Subject: Driverless carrier for heavy racks

We run logistics in a car plant and need a driverless vehicle with a lifting conveyor deck, to carry parts racks between production cells. Forklifts do this now, and they share the aisles with people on foot. We want twenty vehicles a year.

A rack weighs up to 2,500 kg, measures up to 3,600 x 1,500 mm and is up to 2.4 m tall. It passes over the vehicle's long sides, left or right. It stands on runners that lie across the vehicle, none bearing more than a quarter of the load. They sit at different places in each rack type, but always within 3.0 m of the rack's front end. Our stations' conveyors stand between 700 and 780 mm above the floor. Adjusting the height and handing over a rack may take 15 s.

The vehicle should travel at 1.5 m/s loaded. The aisle beside the stations is only 3 m wide, so it must come alongside without turning round. Gates are 2.4 m wide and 4.1 m high, and parking bays are 6 m long. The level concrete floor has dips of up to 10 mm. The hall is between 5 and 40 °C.

It works an 8-hour shift, driving about half the time, and charges from our floor contacts: 48 V, 200 A, 10 mm high. For positioning, reflector strips hang on the columns from 3.5 to 3.8 m up. It has to satisfy ISO 3691-4. Our workshop crane lifts 3.5 t, and the empty vehicle must hang from it.

This is a mid-priced machine. Cost matters, but a stopped line costs us more. A steel fabrication shop will build it. Twenty a year won't pay for moulds or press tools, and that shop deburrs large sheets by hand.

# The design

**Coming alongside in a three-metre aisle**

The loaded vehicle sets most of the sizes. The pieces add up to about 3,240 kg. With the cables I allow 3,300 kg for the vehicle itself, so 5,800 kg or 57 kN stands on the floor.

A differential drive is the cheapest running gear, but it has to turn on the spot to face a station. A vehicle 5.4 m long can't do that in 3 m. Mecanum wheels go sideways, but they put the whole load on narrow rollers. I choose two driven wheels on the centre line, one at each end, each steering ±100°, and four twin-wheel castors at the corners. With both drives at 90° the vehicle creeps sideways.

The castors are unsprung and the drives are sprung, so the drive wheels keep their grip whatever the castors carry. Two coil springs press on each drive with 4.4 kN apiece, and the travel is ±20 mm. The springs relieve the castors of 17.6 kN. If the remaining 39 kN stands on two diagonal castors, each takes 20 kN, so I buy castors rated at 2,500 kg.

Rolling at a coefficient of 0.02 takes 1.14 kN. Each 3 kW motor gives 240 N m through its 27:1 wheel reducer. On a 175 mm radius the pair pushes with 2.7 kN, at up to 2 m/s. The spring brakes hold 20 N m x 27 / 0.175 m = 3.1 kN at each wheel. That slows the loaded vehicle at 1.07 m/s², so it stops from 2 m/s in about 1.9 m. The scanners' 5.5 m field leaves 1.8 s for the controls and brakes to respond.

Turning a standing wheel scrubs a 110 mm wide tread. With about 10 kN on it and a friction of 0.7, that asks 10 kN x 0.7 x 27.5 mm, or about 200 N m. The steering gearmotor gives at least 400 N m through 90:1 and an 18-tooth pinion on an 80-tooth slewing ring.

**A deck for runners that may land anywhere**

Chain strands would suit one rack type and miss the runners of the next. Rollers would have to be 3.1 m long. An 89 x 5 mm roller tube of that length, under a third of the rack, sags about 13 mm. I take a bought belt of flat hinged plates, 3,110 mm wide and 16 mm thick, sliding on polyethylene rails. It gives one closed surface, level over 1,524 mm, and opens no gap as it turns down at the flanks.

Below it, 26 steel tubes of 40 x 25 x 2.5 run across three lengthwise spines of 200 x 100. The middle one has 4 mm walls, the outer two have 6 mm. The worst place for a tube is its 90 mm overhang outside the last spine. A quarter of the rack there gives 6.1 kN x 90 mm / 2,115 mm³ = 260 MPa. S355 bears that at rest; fatigue at the welds to the spines is still to be worked out.

With half the rack on one outer spine, the spine sags about 4.3 mm. The belt therefore stands 10 mm above the side fascias.

At a friction of 0.15, rack and upper belt ask 3.8 kN of pull. On the sprockets' 82 mm pitch radius that is 310 N m, and the bevel gearmotor gives 400 N m at 0.25 m/s. It sits in a bay behind the belt, because the rack's rear end has no runners there.

**Four corners that rise together**

A scissor lift would have to fold into the 175 mm between the chassis' low beams and the lift frame. Lying at 10° it would need 34.5 kN / tan 10°, or about 195 kN, from its actuator. Four hydraulic cylinders would need a power pack and something to keep them level. I use four 25 kN worm jacks on one line of shafts, so they can't get out of step. Their Tr 30 x 6 screws have a lead angle of about 4°, so they lock themselves.

The deck weighs about 1,020 kg by estimate, so the lift raises 34.5 kN. One turn of a worm lifts 1 mm. At 1,200 rpm the 3 kW motor moves the deck at 20 mm/s, and at 25% efficiency it lifts 37 kN. With the rack's centre right over the belt's edge, a jack on that side takes about 17 kN.

The loaded deck flexes. The jacks' heads therefore rock and slide on crowned spindles, and the guide posts run in rubber-mounted bushes.

**Where the rest goes**

The battery could lie under the deck, but the lift's shafts already run through that space. It stands in a cabinet at the front, with the main electrics before it. A smaller housing at the rear holds the other controllers. Two portals of 100 mm tube carry the light curtains and most of the buttons. The front one also carries the shoulder scanners and steadies a mast, which puts the navigation laser's head at 3.62 to 3.68 m, level with the reflectors and above a raised rack at 3.2 m.

Floor scanners watch ahead and astern. Each shoulder scanner guards one flank down to the floor.

Power cables run aft in the left duct and signals in the right one. The traction cables rise through the slewing ring on the steering axis, so steering only twists them. Hanging loops follow the deck.

**Built from tube and sheet**

At twenty a year almost everything we make starts as sawn tube, laser-cut plate or bar. The chassis is welded from thirteen 250 x 100 x 4 beams and three low ones of 200 x 80 x 5, all in S355. Welding pulls such a frame out of true, so the pads for jacks, gearboxes, lift motor and suspension posts start thicker and are faced afterwards. Where two weldments meet, I leave play:
- The portals' feet have oversize holes.
- A shim fills the measured gap under the mast.
- The conveyor's rear wall stands on slotted feet.

Motors, reducers, jacks, castors, belt, sprockets and sensors are bought.

The chassis is welded and painted first. Castors, drive units and lift line go in, then the lift frame, and then the conveyor, which is built aside and lowered on. Cabinet, rear housing, portals, sensors and covers follow. For service, each chassis corner has an M20 thread for a 2.5 t hoist ring. Blocks under both ends take a toe jack, so a drive wheel comes off from below. The battery slides out sideways.

**Against the brief**

- Rack of 2,500 kg: met by calculation at rest for jacks, castors and bed; the castors' rating at 2 m/s is to be confirmed. The sprocket shafts take the rack's edge at handover. A quarter of it midway between bearings bends the 40 mm drive shaft to as much as 260 MPa, before its keyway's notch, so fatigue must be calculated before they are tested.
- Rack of 3,600 x 1,500 mm: met, with 3,620 mm between the guide rails. The belt is 3,110 mm wide and takes runners within 3.0 m of the front.
- Station heights: met, from 680 to 800 mm.
- Handover in 15 s: about 7 s of belt travel and at most 5 s of lift, so met by calculation.
- Speed: 2 m/s against 1.5, met.
- Sideways approach: met, 2.08 m wide in the 3 m aisle.
- Gates: 2.08 m wide over the shoulder scanners and 3.68 m high, met.
- Parking bay: 5.40 m long, met.
- Dips of 10 mm: met with ±20 mm of drive travel.
- 5 to 40 °C: the belt grows about 6 mm more than its frame over 20 degrees. I allow another 12 mm for its width tolerance, tracking play and a short frame, and it has 19 mm in all. The wear rails' slots allow ±4 mm. The belt is left with about 1 mm, on a guess, so its fit isn't shown: the belt maker must confirm the 12 mm, or the belt be made narrower. The cabinet's heat at 40 °C is also to be calculated.
- Shift: half the time at 2.3 kW, plus 0.2 kW for controls, is about 11 kWh of the battery's 15, before the drives' losses. To be tested on the real route; if it falls short, ten minutes on the floor contacts add 1.6 kWh.
- Charging: met. The 200 A shoe stands 43 mm above the floor and has a stroke of 50 mm, so it presses on the 10 mm contacts with 17 mm to spare, and with 7 mm if they lie in a 10 mm dip. A stroke of 35 mm would end 8 mm above the floor and miss them there. The collector signals pressure on the contacts, not the end of its stroke, because on a flat floor it stops short of that.
- Crane: 3.3 t is an estimate and leaves only 0.2 t for the spreader that comes on top, so this is to be weighed, and the vehicle lightened if need be.
- ISO 3691-4: to be assessed and tested, as are a 2.4 m rack's tipping and the gates, which leave under 0.5 m each side.
- Price: not costed, nor is the hand deburring of large sheets.

Some thin margins stay open. The lift has only 2.5 kN in hand. If a badly matched station leaves the whole rack on one outer spine, the sag doubles to about 8.5 mm and the rack clears the fascia by only 1.5 mm. Four runners at fifths of the spine's length would sag it about 10 mm, so it needs thicker walls, or the fascias must come down. Then handover at the edge has to be tried under full load. With 4 mm walls that spine would sag about 12 mm and the rack would touch. The 6 mm walls cost the lift 0.5 kN. The deck's weight and the 25% efficiency are both estimates, so the lift too has to be tried with a full rack, and may need a stronger motor. The unsprung castors pass every floor joint into the frame, so its welds need a fatigue check.

design.py (build123d, millimetres) builds the pieces and their assembly, and ends with product, the parts list, where each made piece names the folder of its shop programs. Its other words: bodies: what moves as one, the first standing still; joins: how the copies of a body hold; joints: a tree, each at 0 in the pose drawn; stops: copies that meet at the end of a range; couples: gears, screws, belts and cables; rolls: how it runs on the floor; springs: their two ends; cables: drawn only; order: each copy with the way it comes from, and how far; show: about six seconds of the product at work; along: threaded on before the wire is fixed; carries: the load of its use; yearly: how many are made in a year; spec: the ratings, loads, sizes and flows of such a product; drives: what moves each axis; tools: tool points with their payload. Part 1 of 8:

FILE: design.py
"""Heavy-load guided vehicle with a lifting plate conveyor, for racks of 2,500 kg.

x runs across the vehicle, y along it with the cabinet at -y, z up from the floor.
"""

import math
from functools import cache

from build123d import *


# ---------------------------------------------------------------- sizes: standard parts
CLEAR = {3: 3.4, 4: 4.5, 5: 5.5, 6: 6.6, 8: 9, 10: 11, 12: 13.5, 14: 15.5, 16: 17.5, 20: 22}  # ISO 273 medium
PITCH = {3: 0.5, 4: 0.7, 5: 0.8, 6: 1, 8: 1.25, 10: 1.5, 12: 1.75, 14: 2, 16: 2, 20: 2.5}
CAP_HEAD = {3: 5.5, 4: 7, 5: 8.5, 6: 10, 8: 13, 10: 16, 12: 18, 16: 24}  # ISO 4762
BUTTON_HEAD = {3: 5.7, 4: 7.6, 5: 9.5, 6: 10.5, 10: 17.5}  # ISO 7380
SUNK_HEAD = 2.24  # ISO 10642, times the thread
HEXAGON = {8: (13, 5.3, 6.8), 10: (16, 6.4, 8.4), 12: (18, 7.5, 10.8), 16: (24, 10, 14.8), 20: (30, 12.5, 18)}  # flats, bolt head, nut
LOCK_NUT_H = {20: 24}  # ISO 7040
WASHER = {10: (10.5, 20, 2), 12: (13, 24, 2.5), 16: (17, 30, 3)}  # ISO 7089
RIVET_NUT = {6: (9, 12, 13), 8: (11, 14, 16)}  # hole, countersunk head, length as set
CLINCH_HOLE = 5.4  # for M4
SMALL_KEY, LARGE_KEY, KEY_ROOM = (8, 7, 4), (12, 8, 5), 3.3  # DIN 6885 for shafts of 22 to 30 and of 38 to 44: width, height, depth in the shaft
BUSH_ID, BUSH_OD, BUSH_L = 40, 44, 40  # ISO 3547, sold oversize for an H7 seat
POST_D = 39.9  # runs in these bushes
PANEL_THREAD, PANEL_HOLE, PANEL_NOTCH = 22, 22.5, (3.2, 13)  # IEC 60947-5-1 buttons, and the latches; the notch stops a button from turning
SWITCH_THREAD, SWITCH_GAP = 12, 2  # M12 x 1 inductive switch, set by its nuts to half its range
FOOT_PLAY = 0.5  # round a threaded foot in its hole
LEAD_HOLE, LOOM_HOLE = 10, 24
SHAFT_CHAMFER = 1

# ---------------------------------------------------------------- sizes: chassis
PAYLOAD = 2500  # kg, on runners that lie across the vehicle and on the belt; a rack's end may overhang the gearmotor's bay
HALF_W, HALF_L = 880, 2060
BEAM = BEAM_W, BEAM_H, BEAM_WALL = 100, 250, 4
BEAM_LOW = 105
BEAM_TOP, BEAM_Z = BEAM_LOW + BEAM_H, BEAM_LOW + BEAM_H / 2
SIDE_X, END_Y = HALF_W - BEAM_W / 2, HALF_L - BEAM_W / 2  # axes of the outer beams
BAY_X = HALF_W - BEAM_W
INNER_X = 380  # nose and tail beams
POCKET = BAY_X - INNER_X - BEAM_W / 2  # square castor pocket
CASTOR_X, CASTOR_Y = BAY_X - POCKET / 2, HALF_L - BEAM_W - POCKET / 2
CROSS_Y = CASTOR_Y - POCKET / 2 - BEAM_W / 2
LOW_BEAM = 200, 80, 5
LOW_TOP = BEAM_LOW + LOW_BEAM[1]
PAD_T, PAD_PLATE = 15, 20  # the seats of jacks, guides, boxes and motor are cut from plate, and faced and drilled after welding
PAD_TOP = LOW_TOP + PAD_T
SEAT_T = 20
SKIRT_LOW, BAR_LOW = 30, 35
EDGE_ANGLE = 70, 5
NOSE_BAR_T = 8
PLATE_T = 10
WELL_D = 650  # the drive unit turns in this opening
DUCT_X, DUCT_W, DUCT_H, DUCT_T, DUCT_R, DUCT_L = 250, 90, 50, 2, 4, 2960
DUCT_HOLE, DUCT_HOLE_Z, DUCT_SCREW_PITCH = 70, 225, 100
HOIST_THREAD, HOIST_Y, HOIST_Z = 20, 2005, 300  # each corner takes a swivel hoist ring of 2.5 t, to crane the empty vehicle from a spreader or to tow it
HOIST_BAR = 50, BEAM_H - 4 * BEAM_WALL, 20  # behind each of these threads, welded to the beam's wall, top and bottom
JACKING_BLOCK, JACKING_Z = (80, 30), 25  # a toe jack bears on these, 5 under the skirts, to raise one end for a wheel change
LEAD_TRAY, LEAD_TRAY_Y, LEAD_TRAY_Z = (50, 25, 2), 1090, 158  # the flanks' leads are tied in it, and pass under the lift's shaft
TIE_SLOT, TIE_SLOTS = (6, 3), (11, 140)  # pairs of slots for cable ties
HATCH, HATCH_Y, HATCH_Z, HATCH_HOLE = (135, 120), -1280, 230, 80
HATCH_SCREWS = [(u * 55, v * 45) for u in (1, -1) for v in (1, -1)]
DOCK, DOCK_Y, DOCK_Z = (180, 215), 1180, 230
DOCK_SCREWS = [(u * 78, v * 96) for u in (1, -1) for v in (1, -1)]
LID_T = 2
# flank sensors: width, height, depth, y, z
COUPLER, DOCK_EYE, FLANK_EYE = (105, 80, 8, 1190, 195), (70, 24, 8, 1190, 308), (65, 60, 14, 920, 292)

# ---------------------------------------------------------------- sizes: cabinet
CAB_X, CAB_FRONT, CAB_TOP = 700, -2810, 1830
SKIN = 3
CAB_BACK_T = 2
FRAME = 40, 40, 3
FRAME_X, FRAME_TOP = CAB_X - SKIN - FRAME[0] / 2, CAB_TOP - SKIN
UPRIGHT_Y = -2730, -HALF_L - CAB_BACK_T - FRAME[0] / 2
BAY_Y, SIDE_RAIL_L = sum(UPRIGHT_Y) / 2, UPRIGHT_Y[1] - UPRIGHT_Y[0] - FRAME[0]
CAB_FOOT, CAB_FOOT_X = (97, 80), 625
CORNER_W, CORNER_SIDE, CORNER_RETURN = 120, 77, 50
OPENING_X = CAB_X - CORNER_W
SEAM_Z, SEAM = (645, 1440), 2
ARC = (-2520, 1665), (-2255, 1800)  # the side panel's curved edge passes through these
FRONT_BAR = 40, 20
SILL_Z = 623
DOOR_T, DOOR_DEPTH, DOOR_Z, DOOR_X, DOOR_SPLIT, DOOR_GAP = 2, 40, (637, 1803), 571, -40, 4
PIVOT_X, PIVOT_Y, PIVOT_D, PIVOT_L = 551, CAB_FRONT + 20, 8, 6
TOP_PIVOT_L = 10  # the lower pivot holds a door on its washer; the top one's longer shoulder takes up the welded frame's height
DOOR_OPEN = 112
DOOR_LIP, DOOR_LIP_L = 20, 1000
LATCH_GRIP, LATCH_REACH, LATCH_LAP = 43, 36, 8
DOOR_LATCHES = [(20, 1748, 90), (0, 1222, 180), (20, 703, -90)]  # x, z, where the cam points
STRIKE_W = 130
WINDOW, WINDOW_T, WINDOW_AT = (275, 330), 1.5, (338, 1505)  # blanking lid
WINDOW_SCREWS = [(u * (WINDOW[0] / 2 - 10), v * (WINDOW[1] / 2 - 10)) for u in (1, -1) for v in (1, 0, -1)]
COVER_Z = 195, 630
COVER_LATCH_X, COVER_LATCH_Z = (-435, 0, 435), 462
COVER_GRIP_X, COVER_GRIP_Z = 327, 395
COVER_SCREWS = [(u * x, 235) for u in (1, -1) for x in (234, 448)]
SKIRT_SPLIT = 410
SKIRT_SCREWS = [(x, z) for x in (448, 520) for z in (50, 150)]
PANEL_LOW = BEAM_LOW + 1  # with its screws out, a side cover stands on the nose plate and stays in its latches
PANEL_LATCH_Y, PANEL_LATCH_Z = (-2521, -2144), 1584
PANEL_GRIP_Y, PANEL_GRIP_Z = (-2653, -2145), 1260
PANEL_SCREW_Y, PANEL_SCREW_Z = (-2690, -2122), 700
VENTS = [(-2195, 1722, 4, 30, 100), (-2400, 1260, 10, 30, 122), (-2662, 798, 4, 30, 100)]  # y, z, slots, pitch, height
VENT_W = 8
LOWER_LATCH_Y, LOWER_LATCH_Z = (-2560, -2206), 489
LOWER_SCREW_Y, LOWER_SCREW_Z = (-2584, -2173), 163
CATCH = LATCH_REACH - LATCH_LAP  # from a latch's axis to the edge that its cam goes behind
RAIL_Z = {"sill": LOWER_SCREW_Z, "lower catch": LOWER_LATCH_Z + CATCH + FRAME[1] / 2, "waist": PANEL_SCREW_Z,
          "upper catch": PANEL_LATCH_Z + CATCH + FRAME[1] / 2, "top": FRAME_TOP - FRAME[1] / 2}
GRIP, GRIP_CUT = (125, 45), (117, 37)
LAMP, LAMP_SCREWS = (120, 42, 24), [(-48, 0), (48, 0)]
FRONT_LAMP_Z, SIDE_LAMP = 575, (-2652, 583)
BUTTON_X, BUTTON_Z = 638, (1290, 1235, 1178)  # stop, start, reset
LEGEND, LEGEND_RISE = (27, 16, 1), 24  # a blank plate over each start and reset button
FAN, FAN_AT, FAN_D = (150, 370, 12), (540, -2390), 120
FAN_SCREWS = [(u * 55, v * 165) for u in (1, -1) for v in (1, -1)]

# ---------------------------------------------------------------- sizes: floor scanner and its guard
SCAN_Z = 160
SCANNER_SCREWS = [(u * 45, v) for u in (1, -1) for v in (50, 110)]
GUARD_X, GUARD_Z, GUARD_KNEE, GUARD_CROWN = 183, (85, 383), 280, 98
GUARD_SCREWS = [(u * 163, z) for u in (1, -1) for z in (102, 265)]
GUARD_OUT, GUARD_ROOT, GUARD_NOSE = 179, 135, 79  # inside: reach, half width at the root and at the nose
HOOD_Z, HOOD_PEAK, HOOD_WINDOW = (192, 295), 360, (70, 75)
HOOD_EYE_D, HOOD_EYE_Z, HOOD_NOTCH_Z, HOOD_TAB = 18, 262, 245, (32, 56)
TRAY_Z, TRAY_TAB = (82, 130), 85
TRAY_SCREWS = [(-70, 112), (70, 112)]
TAIL_T, TAIL_R, TAIL_CROWN, TAIL_KNEE_X, TAIL_WING = 5, 10, 150, 440, 220  # the tail is swept back, so that the rear scanners see all of it
TAIL_SPLAY, WING_SPLAY, REAR_SCANNER_PLATE = 16, 45, (200, 140, 6)
REAR_SCANNER_SCREWS = [(-85, 0), (85, 0)]
EDGE_SCREW_Z, EDGE_LEAD_Z, EDGE_L, EDGE_PITCH = 88, 53, 2055, 490
HOOD_LEAD_X, NOSE_LEAD_X = 90, 560
NOSE_EDGE_L, NOSE_EDGE_PITCH = 750, 330

# ---------------------------------------------------------------- sizes: portals and mast
PORTAL = PORTAL_W, _, PORTAL_WALL = 100, 100, 3
LEAN = 23
FRONT_PORTAL, REAR_PORTAL = (2160, 2655), (1810, 2370)  # knee and top
FOOT_W, FOOT_T = 150, 12
FOOT_SCREWS = [(125, 58), (58, 125), (125, 125)]  # from the outer corner
FOOT_HOLE, FOOT_WASHER = 20, (17, 30, 4)  # oversize holes under EN 14399-6 washers give each foot 2 of play
LEG_LOW = BEAM_TOP + SEAT_T + FOOT_T
GUSSET, GUSSET_T = (50, 28, 78), 10
LEG_LAMP_Z, LEG_BUTTON_Z, LEG_HOLE_Z = 1402, (1297, 1235, 1180), 700
LEG_PLATE, LEG_PLATE_Z, LEG_OPENING = (80, 345), 1308, (44, 302)  # lamp and buttons are wired on this plate, and the leads drawn through the opening behind it
LEG_PLATE_SCREWS = [(u * 30, v * 162) for u in (1, -1) for v in (1, -1)]
LEG_HOLE_D, LEG_VENT_D, LEG_VENT_Z = 14, 6, (650, 850)
CURTAIN, CURTAIN_X, CURTAIN_Z = (22, 570, 22), 860, 960
CURTAIN_FIELD, CURTAIN_HOLE = (800, 1200), 16  # the lowest beam clears the raised deck's fascias by 10; an M12 plug passes the hole
CURTAIN_SCREWS = [(0, -270), (0, 270)]
BRACE = BRACE_W, _, BRACE_WALL = 80, 80, 3  # slimmer than the legs, so 10 clear of the cabinet's back
BRACE_Z, BRACE_RISE, BRACE_HOLE_X = 1497, 18, 400
WAY_D = 50  # cable ways in the tubes
SHOULDER_X, SHOULDER_Z, SHOULDER_ROOF = 835, (2320, 2440), (225, 100, 5)
SHOULDER_SCREWS = [(u, v * 35) for u in (25, 100) for v in (1, -1)]
MAST_Y, MAST_TOP, MAST_HOLE_Z, MAST_HOLE_D = -2190, 3355, 3305, 44
MAST_FLANGE = 190, 170, 12
MAST_SCREWS = [(u * 72, v * 60) for u in (1, -1) for v in (1, -1)]
MAST_SHIM = 6  # with the portal's feet screwed down, the gap over the roof is measured and a shim of 1 to 12 is cut to fill it
MAST_SCREW_HOLE, MAST_WASHER = 22, (13, 35, 5)  # under DIN 6340 washers the flange lands up to 5 off its screws
MAST_RAIL_Y = -2300
DISC_D, DISC_T, LASER_PLATE_T = 200, 8, 12
LASER_POST_D, LASER_POST_L, LASER_POST_HOLE, LASER_POST_R, LASER_SCREW_R = 14, 150, 18, 85, 55
WING, WING_Z, WING_HOLE_Z = (187, 84, 5), 3180, 3075
ANTENNA_AT, ANTENNA_THREAD, BEACON_X, BEACON_THREAD = (185, 22), 10, 113, 20

# ---------------------------------------------------------------- sizes: rear housing
HOUSE_X, HOUSE_FRONT, HOUSE_TOP, HOUSE_T = 520, 1845, 1780, 2
HOUSE_BACK, HOUSE_RETURN, HOUSE_LOW = 2390, 35, BEAM_TOP + 2
HOUSE_PAD, HOUSE_FOOT, HOUSE_FOOT_Y = (50, 50, 12), (160, 65, 10), (1880, 2270)
HOUSE_SCREWS = [(u * (HOUSE_X - 20), z) for u in (1, -1) for z in (420, 1070, 1720)]
HANGERS, HANGER_LIFT = [(u * (HOUSE_X - 20), 1600) for u in (1, -1)], 16  # with its screws out, the cover hangs by keyholes on two studs
HOUSE_GRIPS = [(u * 330, 1070) for u in (1, -1)]
DESK_Y, TOUCH, TOUCH_Z, DESK_Z, DESK_PITCH = 2260, (240, 180, 45), 1450, 1290, 55  # the operator's panel on the left flank
TOUCH_SCREWS = [(u * (TOUCH[0] / 2 - 7), v * (TOUCH[1] / 2 - 7)) for u in (1, -1) for v in (1, -1)]
DESK = {"Mode key switch": "key", "Brake release switch": "key", "Pendant socket": "socket", "Buzzer": "buzzer"}
HOUSE_BEACON_Y, HOUSE_HOLE_Z = 1965, 1130
MESH_Y, MESH_Z, MESH_PITCH, MESH_HOLE, MESH_COUNT, MESH_GAP = 2005, (450, 1778), 42, 34, (6, 31), 2
CLIP, CLIP_HOLE, CLIP_Z = (36, 45, 2.5), 23, (517, 1711)
# Behind each mesh a black tray, screwed to the housing's flank, holds the units that want free air
EQUIPMENT_T, EQUIPMENT_W, EQUIPMENT_Z = 2, BAY_X - MESH_GAP - HOUSE_X, (480, MESH_Z[1])
EQUIPMENT_BACK, EQUIPMENT_FLANGE, EQUIPMENT_LID = 2122, 72, 108
EQUIPMENT_SCREW_Y, EQUIPMENT_SCREW_Z, EQUIPMENT_HOLE_Z = 2085, (560, 1110, 1680), 1270
EQUIPMENT_X, EQUIPMENT_EDGE = 625, 9
EQUIPMENT = {"Braking resistor": ((170, 200, 45), 1660), "Brake chopper": ((170, 160, 70), 1440), "Buffer unit": ((170, 260, 70), 920)}  # width, height and depth, and z

# ---------------------------------------------------------------- sizes: drive unit
DRIVE_Y = -2435, 2060
WHEEL_D, WHEEL_W, RIM_D, WHEEL_PCD = 350, 110, 300, 140
AXLE_Z = WHEEL_D / 2
HUB_FACE, WEB_T = -20, 25  # along the axle
LEG_X, LEG_T, LEG_W, LEG_BORE, LEG_PCD = 62, 20, 260, 150, 215
MOTOR_X = LEG_X + LEG_T
MOTOR_SHAFT_D, MOTOR_KEY = 24, (60, 20)  # the key's middle and length
FORK_Z, FORK_T, FORK_D = 363, 22, 320
SPIGOT_D, SPIGOT_H = 249.95, 3  # it centres the ring gear; the seat round it is milled after welding
FORK_CLAMPS = [(u * 50, v * 70) for u in (1, -1) for v in (1, -1)]  # holes that hold the plate on the mill
FORK_RIB, FORK_RIB_Y = (55, 62, 12), 72
FORK_SLOT, FORK_SLOT_X, FORK_SLOT_R = (116, 68), 56, 6  # the motor's cables pass over the leg in this slot, on a liner
RISER_X, LEG_CABLE_X, CABLE_RUN_Z, CABLE_BEND, FORK_CABLE_PITCH = 10, 100, 378, 33, 11  # their way up the leg, across and up the steering axis
LINER_TOP, LINER_WALL, LINER_PLAY, LINER_FLANGE, LINER_SCREWS = 425, 3, 0.3, (40, 108, 4), [(30, 44), (30, -44)]
FORK_CLAMP, FORK_CLAMP_Z, FORK_CLAMP_SEAT, FORK_CLAMP_SCREWS = (88, 16, 31), 331, 21, [(-36, 0), (36, 0)]
LUG_W, LUG_R, STOP_R, STOP_D, STOP_HOLE = 70, 200, 185, 32, 34
FLAG_TOP = FORK_Z + FORK_T + WASHER[16][2] + HEXAGON[16][1]  # the switches see a bolt's head on the lug; lug, stops and gear stay outside their metal-free zone
STEER, STEER_SWITCH, STEER_STOP = 100, 102, 105
MODULE, RING_TEETH, PINION_TEETH, FEEDBACK_TEETH, BACKLASH = 4, 80, 18, 20, 0.25
RING_Z, RING_H, RACE_D, RING_BORE, RING_PCD, INNER_PCD = FORK_Z + FORK_T, 40, 250, 190, 282, 220
PINION_R, FEEDBACK_R = MODULE * (RING_TEETH + PINION_TEETH) / 2, MODULE * (RING_TEETH + FEEDBACK_TEETH) / 2
FEEDBACK_ANGLE = 90 + 8 * 360 / RING_TEETH
PINION_Z, PINION_H, PINION_BORE, PINION_KEY = 388, 38, 25, 32
FEEDBACK_Z, FEEDBACK_H, FEEDBACK_HUB, FEEDBACK_BORE = 410, 15, (30, 14), 10  # its hub is on top, and its teeth hang under this height
CARRIER_Z, CARRIER_T, CARRIER_BORE = RING_Z + RING_H + 5, 25, 170
CARRIER_TOP = CARRIER_Z + CARRIER_T
RACE_SEAT_D, RACE_SEAT_H = 249.85, 2  # it centres the race, and is milled in one set-up with the pinions' seats
RACE_TOP = CARRIER_Z + RACE_SEAT_H - RING_Z
GEARMOTOR_PILOT, GEARMOTOR_BOLTS = 50, 86
ENCODER_PILOT, ENCODER_NOSE, ENCODER_PCD, ENCODER_SHAFT_L = 36, 10, 48, 20  # the 58 mm clamping flange: pilot 36 x 10, three M4 on 48, shaft 10 x 20
ENCODER_POCKET, ENCODER_FLOOR = 62, 5  # it is sunk in the carrier, so that this shaft reaches through the pinion's hub
FLOAT = 20  # suspension travel each way
POST_PAD, POST_PAD_BAR = (80, 90, 30), 35  # faced and tapped after welding
POST_Z = BEAM_TOP + POST_PAD[2]
POST_STUD, POST_COLLAR, POST_FLATS, POST_TIP = (24, 2, 28), (56, 10), 50, (20, 78)  # M24 x 2 with thread lock below; the long M20 draws the spring down
SLEEVE_D, SLEEVE_L, SLEEVE_FLANGE = 60, 150, (100, 12)
SLEEVE_HOLE, SLEEVE_BOLTS = 62, 56  # each sleeve is set to its post before its bolts are tightened
SLEEVE_Z = POST_Z + POST_COLLAR[1] + FLOAT
SPRING_WIRE, SPRING_OD, SPRING_COILS, SPRING_FREE, SPRING_L = 14, 94, 7, 230, 190  # 4.4 kN each
SPRING_Z = CARRIER_TOP + SLEEVE_FLANGE[1]
CAP_Z, CAP_T = SPRING_Z + SPRING_L, 15
CAP_SKIRT = CAP_Z - (SLEEVE_Z + SLEEVE_L + FLOAT)
CASTOR_H, CASTOR_D, CASTOR_TRAIL, CASTOR_PLATE_T, CASTOR_SEAT_T = 275, 200, 50, 12, 16
CASTOR_W, CASTOR_GAP = 65, 24  # each of the twin wheels, and the room between them
CASTOR_BOLTS = [(u * 70, v * 52.5) for u in (1, -1) for v in (1, -1)]

# ---------------------------------------------------------------- sizes: lift
STROKE, JACK_X, JACK_Y, GUIDE_X = 120, 550, 1400, 715
WORM_OFFSET, WORM_D, WORM_PITCH_D, SPINDLE_D = 45, 16, 26, 30  # a 25 kN worm jack: 45 between centres, input shaft 16, Tr 30 x 6
LINE_Z, LINE_D, COUPLING_L, COUPLING_GAP = 265, 20, 78, 18
LINE_Y = WORM_OFFSET - JACK_Y, WORM_OFFSET + JACK_Y  # both cross lines turn the same way, so every worm lies aft of its spindle
LIFT_Y = sum(LINE_Y) / 2
COUPLING_CLAMP, COUPLING_HUB_Z = (6, 20, 8, 20), 28.5  # thread, offset, seat, length
JACK_STUB, BEVEL_STUB, LIFT_STUB = 100, 105, 270  # from the unit's middle to its shaft's end
JACK_BOLTS = [(u * 50, v * 84) for u in (1, -1) for v in (1, -1)]
JACK_HEAD_PCD, JACK_TUBE, JACK_TUBE_HOLE = 70, 45, 60
JACK_FLOAT = 2  # the head plate rocks and slides on the spindle's crown, so that the deck's flexing does not bend the spindle
JACK_PAD, JACK_PAD_X = (300, 190), 625
BEVEL_BOLTS, BEVEL_PAD = [(u * 78, v * 42) for u in (1, -1) for v in (1, -1)], (190, 110)
LIFT_BOLTS, LIFT_PAD = [(u * 80, v * 60) for u in (1, -1) for v in (1, -1)], (200, 145)
GUIDE_D, GUIDE_BORE, GUIDE_FLANGE, GUIDE_PCD, GUIDE_POST_L, GUIDE_POST_HOLE, GUIDE_HOLE = 80, 66, (120, 12), 100, 170, 36, 46
GUIDE_BUSH_D = 70  # one rubber-mounted bush to a post: it follows the post when the loaded deck tilts it by a quarter of a degree
LIMIT_X, LIMIT_Y, LIMIT_Z, LIMIT_W = 480, -90, (218, 332), 60  # the vane leaves each switch 3 from an end of the stroke
LIMIT_SCREWS = [(-15, 30), (15, 30)]
VANE = 40, 145, 6
COLLECTOR_BOLTS = [(u * 135, v * 45) for u in (1, -1) for v in (1, -1)]
COLLECTOR_X, COLLECTOR_STROKE, COLLECTOR_DOWN = -330, 50, 33  # between the tracks of castors and drive wheels; its shoe travels above the skirts, and is let down 33 on a floor plate 10 high, or 43 if that lies in a dip
COLLECTOR_LEAD_X = 330  # its control lead runs inside the motor beam to here, beside the right duct

# ---------------------------------------------------------------- sizes: deck
TIER = TIER_W, _, TIER_WALL = 80, 80, 4
TIER_LOW, TIER_Y, TIER_X = BEAM_TOP + 5, 1900, 872
TIER_TOP, TIER_Z = TIER_LOW + TIER_W, TIER_LOW + TIER_W / 2
CAP_PLATE_T, END_BAR = 3, (12, 60)
DECK_PAD, DECK_PAD_X = (290, 145), 625
DECK_PAD_Z = TIER_LOW - PAD_T
DECK_TOP, DECK_Y, BULKHEAD_Y = 680, (-1885, 1765), 1270  # the belt stands 10 over the fascias, so that a rack clears them when the spines sag
DECK_MID, WALL_TOP, WALL_SHOULDER = sum(DECK_Y) / 2, 667, 660
WALL_WINDOW, WALL_WINDOW_Z = (330, 130), 545
TIER_SCREW_X = -700, -300, 300, 700
WALL_FOOT, WALL_FOOT_SLIDE = (50, 55, 10), 8  # the front wall places the conveyor; the rear one stands on slotted feet, which take up the weldments' lengths
WALL_FOOT_Y = DECK_Y[1] - PLATE_T - END_BAR[1] / 2
RETURN_Y = -JACK_Y + DECK_PAD[1] / 2, -140, 700  # cross tubes that catch the belt on its way back, when it hangs slack
RETURN_CROSS, RETURN_RAIL, RETURN_SCREWS, RETURN_SUNK = (40, 80, 3), (30, 8), (7, 170), 2
RETURN_L, RETURN_RAMP = 1520, (240, 6)  # the rails run on to below both shafts and thin out, so that a plate lands on a slope however the spines or the strand sag
VANE_Y = RETURN_Y[1]
FASCIA_T, FASCIA_LIP, FASCIA_TOP, FASCIA_Z = 3, 55, 670, (485, 595)  # the top flange comes within 7 of the belt
FASCIA_FOOT, FASCIA_ROOM = 60, 10  # it stands on the lift frame and carries the front wall back to the jacks
FASCIA_Y = -1815, BULKHEAD_Y + PLATE_T / 2, DECK_Y[1] - PLATE_T / 2
FASCIA_END_Z = *FASCIA_Z, 645  # screws into the front wall's edge
CORNER_BRACKET, CORNER_BOLT_X = (80, 80, 150, 10), 830
BAY_COVER_T, BAY_COVER_LAP = 5, 6  # thick enough for a fitter's step of 1 kN
BAY_SCREW_X, THUMB_SCREW = (-735, -250, 250, 735), (20, 11.5, 10, 12)  # no driver reaches under the guide rail, so the rear row is DIN 464 M5: head, its height, collar, length
SKID, SKID_X, SKID_SCREWS = (120, 110, 33, 4), 655, [(-35, 65), (35, 65)]  # width, foot, upstand, sheet: it keeps a rack's corner off the cover, and out from under the guide rail
LOAD_EYE, LOAD_EYE_AT = (80, 5, 30, 45), (250, 1600)  # they look up at the rack's base: flange, its height, thread, length
TIE_X, TIE_Z = (-600, 100), 480
# The belt is rows of flat plates on hinge rods. They stay closed round the sprockets, so it runs level over the rack's whole width and turns down at the fascias
BELT_PITCH, BELT_ROWS, BELT_T, BELT_W, BELT_Y = 50.8, 70, 16, 3110, -300  # 2 inch flat-top modular belt, with room to grow between the corner brackets and the bay cover
BELT_SEAM, BELT_CHANNEL = (14, 1.2), (24, 18, 10)  # the plates' edges are eased at each seam; under each row a channel takes the teeth: mouth, root, depth
SPROCKET_TEETH, SPROCKET_T, TOOTH, SPROCKETS = 10, 30, (22, 16, 9), (13, 240)
TRACK_W, TRACK_RIB = SPROCKET_T + 2, 6  # ribs in the channels track the belt on the middle sprockets; it grows freely across the others
PITCH_R = BELT_PITCH / 2 / math.sin(math.pi / SPROCKET_TEETH)
SHAFT_X = (BELT_ROWS - SPROCKET_TEETH) * BELT_PITCH / 4
SHAFT_Z, SHAFT_D, IDLER_L, DRIVE_SHAFT_L = DECK_TOP - BELT_T / 2 - PITCH_R, 40, 3000, 3315
BEARER_Y, BEARER_H, BEARER_ROOM = (-1480, -530, 530, 1480), 80, 25  # from the belt's middle
SHAFT_SLOT, SHAFT_SLOT_DIP = 44, 24  # the drive shaft slides into the bulkhead aslant, between the fascia's screws
BEARING_BOLTS, BEARING_BOSS, BEARING_FLANGE_T = [(-60, 25), (-60, -25), (-101, 0)], 84, 16  # UCFB208: its bolts lie to one side, so it fits inside the belt's turn
# The idler shaft stands still in four forks, and a screw through it at each pushes it outward. One row of the belt has four holes; with it turned to the
# flank, a long key reaches these screws through plugged holes in the left fascia
TAKE_UP, TAKE_UP_T, TAKE_UP_PLAY = (20, 7), 12, 0.4  # the idler's travel inward and outward: more than one row taken out of a stretched belt asks
TAKE_UP_Y, TAKE_UP_R, TAKE_UP_H, TAKE_UP_SCREW_L, TAKE_UP_HOLE, BELT_KEY_HOLE = (-1320, -360, 360, 1320), 60, 100, 80, 30, 10
BLOCK = 10, 40, 30  # it holds the screw's tip on the fork's floor
TAKE_UP_SEAT = SHAFT_D // 2 + TAKE_UP[0] + BLOCK[0] + 1
BED_RAIL, BED_RAIL_L, BED_RAILS = (40, 25, 2.5), 1420, (26, 120)  # one bears a quarter of the rack between two spines; the sprockets turn in every second gap
WEAR, WEAR_L, WEAR_RAMP, WEAR_SCREWS = RETURN_RAIL, 1460, (30, 4), (4, 440)  # the belt slides on these
WEAR_FIXED, WEAR_SLIDE = 2, 4  # one screw places a rail; the others only just seat, in slots that let the polyethylene grow and shrink
WEAR_Z = DECK_TOP - BELT_T - WEAR[1]
SPINE, OUTER_SPINE, SPINE_X = (200, 100, 4), (200, 100, 6), (-520, 0, 520)  # under half the rack the middle one sags about 6, an outer one 4.3
SPINE_Z, SPINE_EDGE = WEAR_Z - BED_RAIL[1] - SPINE[1] / 2, SPINE_X[2] + SPINE[0] / 2
HUB_D, HUB_L, HUB_SCREW_Z, SPROCKET_KEY = 80, 44, 30, (18, 45)  # the key's middle and length
KEY_BACK = SHAFT_D / 2 + LARGE_KEY[1] - LARGE_KEY[2]  # a set screw bears on each key
HOLLOW_DEPTH, HOLLOW_END, HOLLOW_SCREW_Z, GEARMOTOR_KEY, SHAFT_END_HOLE = 170, 178, 159, (100, 140), 36  # from the bulkhead
TORQUE_ARM, TORQUE_BUSH = (-170, 82), (30, 19)  # from the drive shaft to the gearmotor's bolt
GUIDE_RAIL, GUIDE_RAIL_L, GUIDE_RAIL_Z = (50, 100, 3), 1600, 760
LEAD_IN, RAIL_CAP, EYE_BACK = 60, (92, 2), 10  # the rails' ends are mitred to lead a rack in; a cap's length, and how far it is set back
RAIL_POST, RAIL_POST_X, RAIL_SCREW_Z = (80, 20, 520), (-600, 0, 600), (550, 615)
RAIL_Y = DECK_Y[0] - RAIL_POST[1] / 2, DECK_Y[1] + RAIL_POST[1] / 2
RAIL_TOP = GUIDE_RAIL_Z + GUIDE_RAIL[1] / 2
SKID_HEEL = RAIL_Y[1] - GUIDE_RAIL[0] / 2 + SKID[3]  # its upstand is flush with the rail's face
EYE_X, EYE_SCREWS = (-755, -640, -480, 480, 640, 755), [(-30, 0), (30, 0)]
REFLECTOR_BRACKET, REFLECTOR = (90, 80, 36, 3), (76, 56, 6)
DECK_BOX_AT, DECK_BOX_SCREWS = (250, 560), [(-65, 0), (65, 0)]

# ---------------------------------------------------------------- sizes: electrics
MOUNT_T = 8  # aluminium: it takes full threads, and spreads the controllers' heat
MOUNT_Y, MOUNT_W = -2580, 1120  # its rails and the battery's bearers leave the suspension's spring nuts open to a socket
MOUNT_RAIL_Z = RAIL_Z["waist"], RAIL_Z["upper catch"]
MOUNT_SCREW_X = -450, 0, 450
REAR_MOUNT_Y, REAR_MOUNT_W, REAR_RAIL_Z = 1890, 960, (1000, 1500)
BATTERY, BATTERY_Y, BATTERY_BEARER, BATTERY_BEARER_Y = (1080, 280, 620), -2255, (40, 100, 3), (-2355, -2140)
BATTERY_BOLT_X, BATTERY_TRAY = 560, (1200, 300, 30)
BATTERY_BOLTS = [(u * BATTERY_BOLT_X, y - BATTERY_Y) for u in (1, -1) for y in BATTERY_BEARER_Y]
BATTERY_Z = RAIL_Z["waist"] + FRAME[1] / 2 + BATTERY_BEARER[1]
POWER_SOCKET, BMS_SOCKET = (-400, 160, 80, 40), (-250, 60, 40, 24)  # on the battery's lid: x, width, depth, height
WAY_X, WAY_Z, WAY_SLOT = (-375, -125, 125, 375), (755, 975, 1230, 1385), (230, 40)  # cables come through from behind
# width, height and depth of each unit, then its places (x, z) on the front and on the rear plate
UNITS = {
    "Battery isolator": ((90, 90, 75), [(-430, 860)], []),
    "Main fuse": ((60, 130, 55), [(-310, 860)], []),
    "Control fuse": ((40, 90, 45), [(-225, 860)], []),
    "Main contactor": ((90, 110, 80), [(WAY_X[1], 860)], []),
    "Precharge relay": ((40, 90, 45), [(-45, 860)], []),
    "Precharge resistor": ((60, 170, 30), [(WAY_X[3], 1505)], []),
    "Charge fuse": ((60, 130, 55), [(320, 1110)], []),
    "Charge contactor": ((90, 110, 80), [(430, 1110)], []),
    "Power distributor": ((260, 110, 65), [(WAY_X[2], 860)], [(DUCT_X, 1130)]),
    "Converter": ((200, 130, 60), [(WAY_X[3], 860)], []),
    "Large motor controller": ((200, 160, 75), [(x, 1110) for x in WAY_X[:2]], [(-10, 1130)]),
    "Small motor controller": ((160, 130, 55), [(WAY_X[2], 1110)], [(-210, 1130), (-390, 1130)]),
    "Vehicle computer": ((260, 150, 70), [(WAY_X[0], 1505)], []),
    "Radio": ((130, 130, 45), [(WAY_X[1], 1505)], []),
    "Remote safety module": ((340, 90, 50), [], [(-DUCT_X, 1400)]),
}
UNIT_EDGE, UNIT_BASE = 7, 5  # their screws have a nylon patch: liquid thread lock would crack the plastic cases
# a motor's power leads, each as its diameter and its place beside the controller's middle: three cores of 25 or 10 mm2, or one cable 4 x 2.5
LARGE_CORES, CONVEYOR_CORES, STEERING_CORES = ((10, -18), (10, -6), (10, 6)), ((7, -18), (7, -6), (7, 6)), ((10, 0),)
# a clamp holds the fixed end of each moving motor's cables: its x behind the front plate or on the rear one, and the side of the feedback cable
CLAMP_H, CLAMP_PITCH, CLAMP_Z, FEEDBACK_CABLE = 27, 40, (925, 1035), 7
MONITOR_CLAMP_X = -200, -85  # those of the traction encoders' second cables, which go to the speed monitor
FORK_CABLES = *[d for d, _ in LARGE_CORES], FEEDBACK_CABLE, FEEDBACK_CABLE
CLAMPS = [[(way * UNITS[f"{size} motor controller"][1 + rear][n][0] + side * CLAMP_PITCH / 2, side) for size, n, side in units] + [(MONITOR_CLAMP_X[rear], -1)]
          for rear, way, units in ((0, 1, [("Large", 1, -1), ("Small", 0, 1)]), (1, -1, [("Large", 0, -1), ("Small", 0, 1), ("Small", 1, 1)]))]
DIN_RAIL_AT, DIN_RAIL_L, DIN_SCREWS = (WAY_X[1], 1315), 780, [(-378, 0), (378, 0)]  # EN 60715 TH35
SAFETY, TERMINALS = (225, 80, 115), (220, 64, 55)
BOARD, BOARD_T, BOARD_AT, SPACER_L = (120, 80), 1.6, [(WAY_X[2], 1480), (DUCT_X, 1400)], 10
BOARD_HOLES = [(u * (BOARD[0] / 2 - 5), v * (BOARD[1] / 2 - 5)) for u in (1, 0, -1) for v in (1, -1)]
BOARD_HOLE_D = 3.2

# ---------------------------------------------------------------- helpers
X, Y, Z = Vector(1, 0, 0), Vector(0, 1, 0), Vector(0, 0, 1)
SIDES = 1, -1
ON = Align.CENTER, Align.CENTER, Align.MIN
UNDER = Align.CENTER, Align.CENTER, Align.MAX


def tan(degrees):
    return math.tan(math.radians(degrees))


def polar(radius, degrees):
    return radius * math.cos(math.radians(degrees)), radius * math.sin(math.radians(degrees))


def ring(diameter, count, start=0):
    return [polar(diameter / 2, start + k * 360 / count) for k in range(count)]


def square(w, h=None):
    return [(u * w / 2, v * (h or w) / 2) for u in SIDES for v in SIDES]


def row(count, pitch):
    return [((k - (count - 1) / 2) * pitch, 0) for k in range(count)]


def about(centres, pattern):
    return [(x + u, y + v) for x, y in centres for u, v in pattern]


def facing(out, x=0, y=0, z=0, right=None):
    """A plane at a point, looking along out. Its y is up, unless it looks up or down."""
    return Plane((x, y, z), x_dir=right or (Z.cross(out) if abs(out.Z) < 0.9 else X), z_dir=out)


def level(z):
    return facing(Z, z=z)


def spots(places, points, rise=0):
    """The points of a pattern on each of the planes or places."""
    places = places if isinstance(places, list) else [places]
    return [(p.location if isinstance(p, Plane) else p) * Pos(u, v, rise) for p in places for u, v in points]


def drill(plane, points, d, depth):
    with Locations(*spots(plane, points)):
        Cylinder(d / 2, depth, align=UNDER, mode=Mode.SUBTRACT)


def sunk_hole(plane, points, d, mouth, depth):
    drill(plane, points, d, depth)
    with Locations(*spots(plane, points)):
        Cone(d / 2, mouth / 2, (mouth - d) / 2, align=UNDER, mode=Mode.SUBTRACT)


def countersink(plane, points, thread, depth, below=0):
    sunk_hole(plane, points, CLEAR[thread], SUNK_HEAD * thread + 2 * below, depth)


def rivet_holes(plane, points, thread, depth):
    hole, head, _ = RIVET_NUT[thread]
    sunk_hole(plane, points, hole, head, depth)


def pierce(points, d):
    """Round holes in the open sketch."""
    with Locations(*points):
        Circle(d / 2, mode=Mode.SUBTRACT)


def button_holes(plane, points, t):
    width, reach = PANEL_NOTCH
    drill(plane, points, PANEL_HOLE, t)
    with Locations(*spots(plane, points)):
        Box(width, reach, t, align=(Align.CENTER, Align.MIN, Align.MAX), mode=Mode.SUBTRACT)


def round_bar(d, low, high, mode=Mode.ADD):
    with Locations((0, 0, low)):
        Cylinder(d / 2, high - low, align=ON, mode=mode)


def block(w, h, low, high, at=(0, 0), r=0, mode=Mode.ADD):
    with BuildSketch(Plane.XY.offset(low)) as outline:
        with Locations(at):
            RectangleRounded(w, h, r) if r else Rectangle(w, h)
    extrude(outline.sketch, amount=high - low, mode=mode)


def turned(*points):
    """Revolves a half section of (radius, z) points about z."""
    with BuildSketch(Plane.XZ) as half:
        Polygon(*points, align=None)
    revolve(half.sketch, Axis.Z)


def tube(section, length, start=0, end=0):
    """EN 10219 hollow section along x about the origin: width along y, height along z, ends mitred about z."""
    w, h, wall = section
    with BuildSketch(Plane.YZ) as outline:
        RectangleRounded(w, h, 2 * wall)
        RectangleRounded(w - 2 * wall, h - 2 * wall, wall, mode=Mode.SUBTRACT)
    extrude(outline.sketch, amount=length / 2 + w, both=True)
    for way, mitre in ((-1, start), (1, end)):
        split(bisect_by=Plane((way * length / 2, 0, 0), z_dir=(-way, way * tan(mitre), 0)), keep=Keep.TOP)


def fold(plane, a, b, straight, t, angle=90, r=None):
    """Bends a flange up from the edge a to b of a sheet that lies on the plane, left of that edge. Gives the flange's plane."""
    a, b, up = plane.from_local_coords(a), plane.from_local_coords(b), plane.z_dir
    along, r = (b - a).normalized(), r or t
    hinge = Axis(a + up * (t + r if angle > 0 else -r), -along if angle > 0 else along)
    revolve(Face(Wire.make_polygon([a, b, b + up * t, a + up * t])), hinge, abs(angle))
    swing = Axis((0, 0, 0), hinge.direction)
    root = hinge.position + ((a + b) / 2 - hinge.position).rotate(swing, abs(angle))
    flange = Plane(root, x_dir=-along, z_dir=up.rotate(swing, abs(angle)))
    with Locations(flange):
        Box((b - a).length, straight, t, align=(Align.CENTER, Align.MIN, Align.MIN))
    return flange


def gear_outline(teeth):
    """Involute spur teeth of 20 degrees; the first points along +x."""
    pitch, tip, root = MODULE * teeth / 2, MODULE * (teeth / 2 + 1), MODULE * (teeth / 2 - 1.25)
    base = pitch * math.cos(math.radians(20))
    involute = lambda r: math.degrees(math.tan(a := math.acos(min(base / r, 1))) - a)
    half = lambda r: math.degrees((math.pi * MODULE / 2 - BACKLASH) / 2 / pitch) + involute(pitch) - involute(r)
    foot = max(base, root)
    with BuildSketch() as outline:
        with BuildLine():
            for k in range(teeth):
                at = lambda r, side, step=0: polar(r, (k + step) * 360 / teeth + side * half(r))
                for side in SIDES:
                    ThreePointArc(at(foot, side), at((foot + tip) / 2, side), at(tip, side))
                    if foot > root:
                        Line(at(root, side), at(foot, side))
                ThreePointArc(at(tip, -1), at(tip, 0), at(tip, 1))
                ThreePointArc(at(root, 1), at(root, 0, 0.5), at(root, -1, 1))
        make_face()
        if foot > root:
            fillet([v for v in outline.vertices() if Vector(v).length < root + 0.01], 0.45 * MODULE)
    return outline.sketch


def key_size(shaft_d):
    return SMALL_KEY if shaft_d <= 30 else LARGE_KEY


def keyway(shaft_d, middle, length):
    """Seat of a parallel key on the +x side of a shaft along z."""
    width, high, sink = key_size(shaft_d)
    with BuildSketch(Plane.YZ.offset(shaft_d / 2 - sink)) as seat:
        with Locations((0, middle)):
            SlotOverall(length, width, rotation=90)
    extrude(seat.sketch, amount=high, mode=Mode.SUBTRACT)


def keyed_bore(d, low, high):
    round_bar(d, low, high, Mode.SUBTRACT)
    block(d / 2 + KEY_ROOM, key_size(d)[0], low, high, at=((d / 2 + KEY_ROOM) / 2, 0), mode=Mode.SUBTRACT)


def unit_screws(name):
    w, h, _ = UNITS[name][0]
    return square(w - 2 * UNIT_EDGE, h - 2 * UNIT_EDGE) if w > 100 else [(0, v * (h / 2 - UNIT_EDGE)) for v in SIDES]


def portal_axis(portal):
    """Heights of the knee and of the top bar on the tube's axis, the bar's half length and the shoulder's length."""
    knee, top = portal[0] - PORTAL_W / 2 * tan(LEAN / 2), portal[1] - PORTAL_W / 2
    return knee, top, SIDE_X - (top - knee) * tan(LEAN), (top - knee) / math.cos(math.radians(LEAN))


def shoulder_x(z):
    """The front portal's outer face at this height."""
    return HALF_W - (z - FRONT_PORTAL[0]) * tan(LEAN)


def belt_hinges():
    """Hinge rods of the belt about its middle, clockwise from the top of the idler."""
    run, wrap = (BELT_ROWS - SPROCKET_TEETH) // 2, SPROCKET_TEETH // 2
    half = [Vector(k * BELT_PITCH - SHAFT_X, PITCH_R) for k in range(run)]
    half += [Vector(SHAFT_X, 0) + Vector(polar(PITCH_R, 90 - k * 360 / SPROCKET_TEETH)) for k in range(wrap)]
    return half + [-p for p in half]


def belt_rows():
    """The middle of every row of plates, with y outward."""
    rods = belt_hinges()
    return [Location((p + q) / 2, (0, 0, math.degrees(math.atan2(q.Y - p.Y, q.X - p.X)))) for p, q in zip(rods, rods[1:] + rods[:1])]


def equipment_screws(name):
    w, h, _ = EQUIPMENT[name][0]
    return square(w - 2 * EQUIPMENT_EDGE, h - 2 * EQUIPMENT_EDGE)


NOSE_Y = CAB_FRONT + SKIN + PLATE_T  # back of the bumper plate
NOSE_BEAM_L = -HALF_L - NOSE_Y
NOSE_ANGLE = math.degrees(math.atan2(HALF_W - CAB_X, NOSE_BEAM_L))
TAIL_Y = HOUSE_BACK - (INNER_X - TAIL_CROWN) * tan(TAIL_SPLAY) - TAIL_T / math.cos(math.radians(TAIL_SPLAY))  # a tail beam's end
TAIL_KNEE = Vector(TAIL_KNEE_X, HOUSE_BACK - (TAIL_KNEE_X - TAIL_CROWN) * tan(TAIL_SPLAY))
REAR_SCANNER_AT = TAIL_KNEE + Vector(polar(TAIL_WING / 2, -WING_SPLAY))
TAIL_BEAM_L = TAIL_Y - CROSS_Y - BEAM_W / 2
CORNER_BEAM_L = SIDE_X - INNER_X - BEAM_W / 2
BRACE_L = BAY_X / math.cos(math.radians(BRACE_RISE))
BRACE_HOLE_Z = BRACE_Z + (BAY_X - BRACE_HOLE_X) * tan(BRACE_RISE)
MAST_LOW = CAB_TOP + MAST_SHIM + MAST_FLANGE[2]
MAST_L = MAST_TOP - DISC_T - MAST_LOW
STRUT_L = -HALF_L - MAST_Y - PORTAL_W / 2
CROSS_RAIL_L = 2 * FRAME_X - FRAME[0]
UPRIGHT_L = FRAME_TOP - BEAM_LOW - PLATE_T
TIER_CROSS_L = 2 * (TIER_X - TIER_W)
TIER_SIDE_L = 2 * (TIER_Y - CAP_PLATE_T)
SPINE_L = BULKHEAD_Y - DECK_Y[0] - PLATE_T
TIE_L = DECK_Y[1] - BULKHEAD_Y - 2 * PLATE_T
BAY_MID = (BULKHEAD_Y + DECK_Y[1]) / 2
LONG_SHAFT_L = JACK_Y - BEVEL_STUB - LIFT_STUB - 2 * COUPLING_GAP
CROSS_SHAFT_L = JACK_X - JACK_STUB - BEVEL_STUB - 2 * COUPLING_GAP
STOP_ANGLE = STEER_STOP + math.degrees(math.asin((LUG_W + STOP_D) / 2 / STOP_R))
STOP_POINTS = [polar(STOP_R, -90 + s * STOP_ANGLE) for s in SIDES]
SWITCH_ANGLE = STEER_SWITCH + math.degrees(math.asin(HEXAGON[16][0] / 2 / STOP_R))  # the flag's leading edge trips it
SWITCH_POINTS = [polar(STOP_R, -90 + s * SWITCH_ANGLE) for s in SIDES]
PINION_AT, FEEDBACK_AT = (0, PINION_R), polar(FEEDBACK_R, FEEDBACK_ANGLE)
EDGE_SCREWS = about(row(2, HALF_L), row(5, EDGE_PITCH))
HOOD_SPLAY = math.degrees(math.atan2(GUARD_ROOT - GUARD_NOSE, GUARD_OUT))
HOOD_SLOPE_L = math.hypot(GUARD_OUT, HOOD_PEAK - HOOD_Z[1])
MESH_W, MESH_H = BAY_X - HOUSE_X - 2 * MESH_GAP, MESH_Z[1] - MESH_Z[0]
CLIP_Y, LOOM_Y = MESH_Y - CLIP_HOLE, MESH_Y + SKIN + CLIP_HOLE  # the clips stand before the mesh, the legs' leads cross behind it
SHOULDER_HOLE_Z = sum(SHOULDER_Z) / 2
SPROCKET_Y = [y for y, _ in row(*SPROCKETS)]
WEAR_SLOTS = tuple(p for k, p in enumerate(row(*WEAR_SCREWS)) if k != WEAR_FIXED)
EQUIPMENT_MID = HOUSE_X + EQUIPMENT_W / 2, sum(EQUIPMENT_Z) / 2

# ---------------------------------------------------------------- chassis weldment
@cache
def make_side_beam(side):
    outer, inner = facing(-side * Y, y=-side * BEAM_W / 2, right=X), facing(side * Y, y=side * BEAM_W / 2, right=X)
    on = lambda points, flip=1: [(y, flip * side * (z - BEAM_Z)) for y, z in points]
    sensors = [(y, z) for _, _, _, y, z in (COUPLER, DOCK_EYE, FLANK_EYE)]
    with BuildPart() as beam:
        tube(BEAM, 2 * END_Y, 45 * side, -45 * side)
        drill(outer, on([(s * HOIST_Y, HOIST_Z) for s in SIDES]), HOIST_THREAD, BEAM_WALL)
        drill(outer, on(about([(HATCH_Y, HATCH_Z)], HATCH_SCREWS) + about([(DOCK_Y, DOCK_Z)], DOCK_SCREWS)), 4, BEAM_WALL)
        for w, _, _, y, z in (COUPLER, DOCK_EYE, FLANK_EYE):
            drill(outer, on(about([(y, z)], row(2, w - 16))), 4, BEAM_WALL)
        drill(outer, on(sensors), LEAD_HOLE, BEAM_WALL)
        drill(outer, on([(HATCH_Y, HATCH_Z)]), HATCH_HOLE, BEAM_W)  # through both walls, to grease the jack
        drill(inner, on(sensors, -1), LEAD_HOLE, BEAM_WALL)
    return beam.part


def duct_holes():
    drill(facing(Y, y=BEAM_W / 2), [(s * DUCT_X, DUCT_HOLE_Z - BEAM_Z) for s in SIDES], DUCT_HOLE, BEAM_W)


@cache
def make_front_beam():
    with BuildPart() as beam:
        tube(BEAM, 2 * SIDE_X, 45, -45)
        duct_holes()
    return beam.part


@cache
def make_cross_beam():
    with BuildPart() as beam:
        tube(BEAM, 2 * BAY_X)
        duct_holes()
    return beam.part


@cache
def make_corner_beam():
    with BuildPart() as beam:
        tube(BEAM, CORNER_BEAM_L, 0, 45)
    return beam.part


def vent(section):
    drill(facing(-Z, z=-section[1] / 2), [(0, 0)], LEAD_HOLE, section[2])  # lets the welding gas out


@cache
def make_vented_tube(section, length):
    with BuildPart() as piece:
        tube(section, length)
        vent(section)
    return piece.part


def make_nose_beam():
    return make_vented_tube(BEAM, NOSE_BEAM_L)


def make_pocket_beam():
    return make_vented_tube(BEAM, POCKET)


@cache
def make_tail_beam():
    """Its +y side looks inward."""
    with BuildPart() as beam:
        tube(BEAM, TAIL_BEAM_L, 0, TAIL_SPLAY)
        drill(facing(Y, y=BEAM_W / 2), [(0, 0)], LEAD_HOLE, BEAM_WALL)  # lets the welding gas out
    return beam.part


@cache
def make_jack_beam():
    _, h, wall = LOW_BEAM
    with BuildPart() as beam:
        tube(LOW_BEAM, 2 * BAY_X)
        drill(level(h / 2), row(2, 2 * JACK_X), JACK_TUBE_HOLE, h)
        drill(level(h / 2), row(2, 2 * GUIDE_X), GUIDE_HOLE, wall)
        drill(level(h / 2), square(2 * DUCT_X, DUCT_SCREW_PITCH), 5, wall)
    return beam.part


@cache
def make_motor_beam():
    _, h, wall = LOW_BEAM
    with BuildPart() as beam:
        tube(LOW_BEAM, 2 * BAY_X)
        drill(level(h / 2), square(2 * DUCT_X, DUCT_SCREW_PITCH) + about([(LIMIT_X, LIMIT_Y)], LIMIT_SCREWS), 5, wall)
        drill(level(h / 2), [(COLLECTOR_X, 0)], WAY_D, h)
        drill(level(h / 2), [(COLLECTOR_LEAD_X, 0)], WAY_D, wall)
        rivet_holes(facing(-Z, COLLECTOR_X, 0, -h / 2), COLLECTOR_BOLTS, 8, wall)
    return beam.part


@cache
def make_pad(w, h, t, holes=(), thread=0, r=2):
    with BuildPart() as pad:
        with BuildSketch():
            RectangleRounded(w, h, r)
        extrude(amount=t)
        if holes:
            drill(level(t), holes, thread, t)
    return pad.part


def make_castor_seat():
    return make_pad(POCKET, POCKET, CASTOR_SEAT_T, tuple(CASTOR_BOLTS), 16)


def make_bevel_pad():
    return make_pad(*BEVEL_PAD, PAD_T, tuple(BEVEL_BOLTS), 10)


def make_motor_pad():
    return make_pad(*LIFT_PAD, PAD_T, tuple(LIFT_BOLTS), 10)


def make_housing_pad():
    return make_pad(*HOUSE_PAD, ((0, 0),), 10)


def make_hoist_bar():
    return make_pad(*HOIST_BAR, ((0, HOIST_Z - BEAM_Z),), HOIST_THREAD)


@cache
def make_jacking_block(top):
    with BuildPart() as piece:
        block(*JACKING_BLOCK, 0, top - JACKING_Z)
    return piece.part


@cache
def make_post_pad():
    with BuildPart() as pad:
        Box(*POST_PAD, align=ON)
        drill(level(POST_PAD[2]), [(0, 0)], POST_STUD[0], POST_PAD[2])
    return pad.part


@cache
def make_jack_pad():
    jack, guide = [(JACK_X - JACK_PAD_X, 0)], [(GUIDE_X - JACK_PAD_X, 0)]
    with BuildPart() as pad:
        with BuildSketch():
            RectangleRounded(*JACK_PAD, 5)
            pierce(jack, JACK_TUBE_HOLE)
            pierce(guide, GUIDE_HOLE)
        extrude(amount=PAD_T)
        drill(level(PAD_T), about(jack, JACK_BOLTS), 10, PAD_T)
        drill(level(PAD_T), about(guide, ring(GUIDE_PCD, 4, 45)), 8, PAD_T)
    return pad.part


def corner_plate(t, hole):
    with BuildPart() as plate:
        with BuildSketch():
            with Locations((FOOT_W / 2, FOOT_W / 2)):
                RectangleRounded(FOOT_W, FOOT_W, 2 * PORTAL_WALL)
        extrude(amount=t)
        drill(level(t), FOOT_SCREWS, hole, t)
    return plate.part


@cache
def make_portal_pad():
    return corner_plate(SEAT_T, 16)


@cache
def make_nose_plate():
    step = HALF_W - EDGE_ANGLE[0] - 2
    half = [(CAB_X, NOSE_Y), (HALF_W, -HALF_L), (step, -HALF_L), (step, -END_Y)]
    with BuildPart() as plate:
        with BuildSketch():
            Polygon(*[(x, y - DRIVE_Y[0]) for x, y in half + [(-x, y) for x, y in half[::-1]]], align=None)
            RectangleRounded(WELL_D, WELL_D, 40, mode=Mode.SUBTRACT)
            pierce(row(2, 2 * NOSE_LEAD_X), LOOM_HOLE)
        extrude(amount=PLATE_T)
        drill(level(PLATE_T), [(s * CAB_FOOT_X, y - DRIVE_Y[0]) for s in SIDES for y in cabinet_feet()], 10, PLATE_T)
    return plate.part


def cabinet_feet():
    return UPRIGHT_Y[0], UPRIGHT_Y[1] + (FRAME[0] - CAB_FOOT[1]) / 2


@cache
def make_bumper_plate():
    beams = INNER_X + BEAM_W / 2
    half = [(GUARD_ROOT, BAR_LOW), (CAB_X - SKIN, BAR_LOW), (CAB_X - SKIN, BEAM_LOW), (OPENING_X - 5, BEAM_LOW),
            (OPENING_X - 5, GUARD_KNEE), (beams, BEAM_TOP)]
    notch = [(-GUARD_ROOT, HOOD_Z[1] + 10), (GUARD_ROOT, HOOD_Z[1] + 10)]
    with BuildPart() as plate:
        with BuildSketch():
            Polygon(*half, *[(-x, z) for x, z in half[::-1]], *notch, align=None)
        extrude(amount=PLATE_T)
        skirts = [(s * x, z) for s in SIDES for x, z in SKIRT_SCREWS]
        drill(level(PLATE_T), COVER_SCREWS + GUARD_SCREWS + skirts, 6, PLATE_T)
    return plate.part
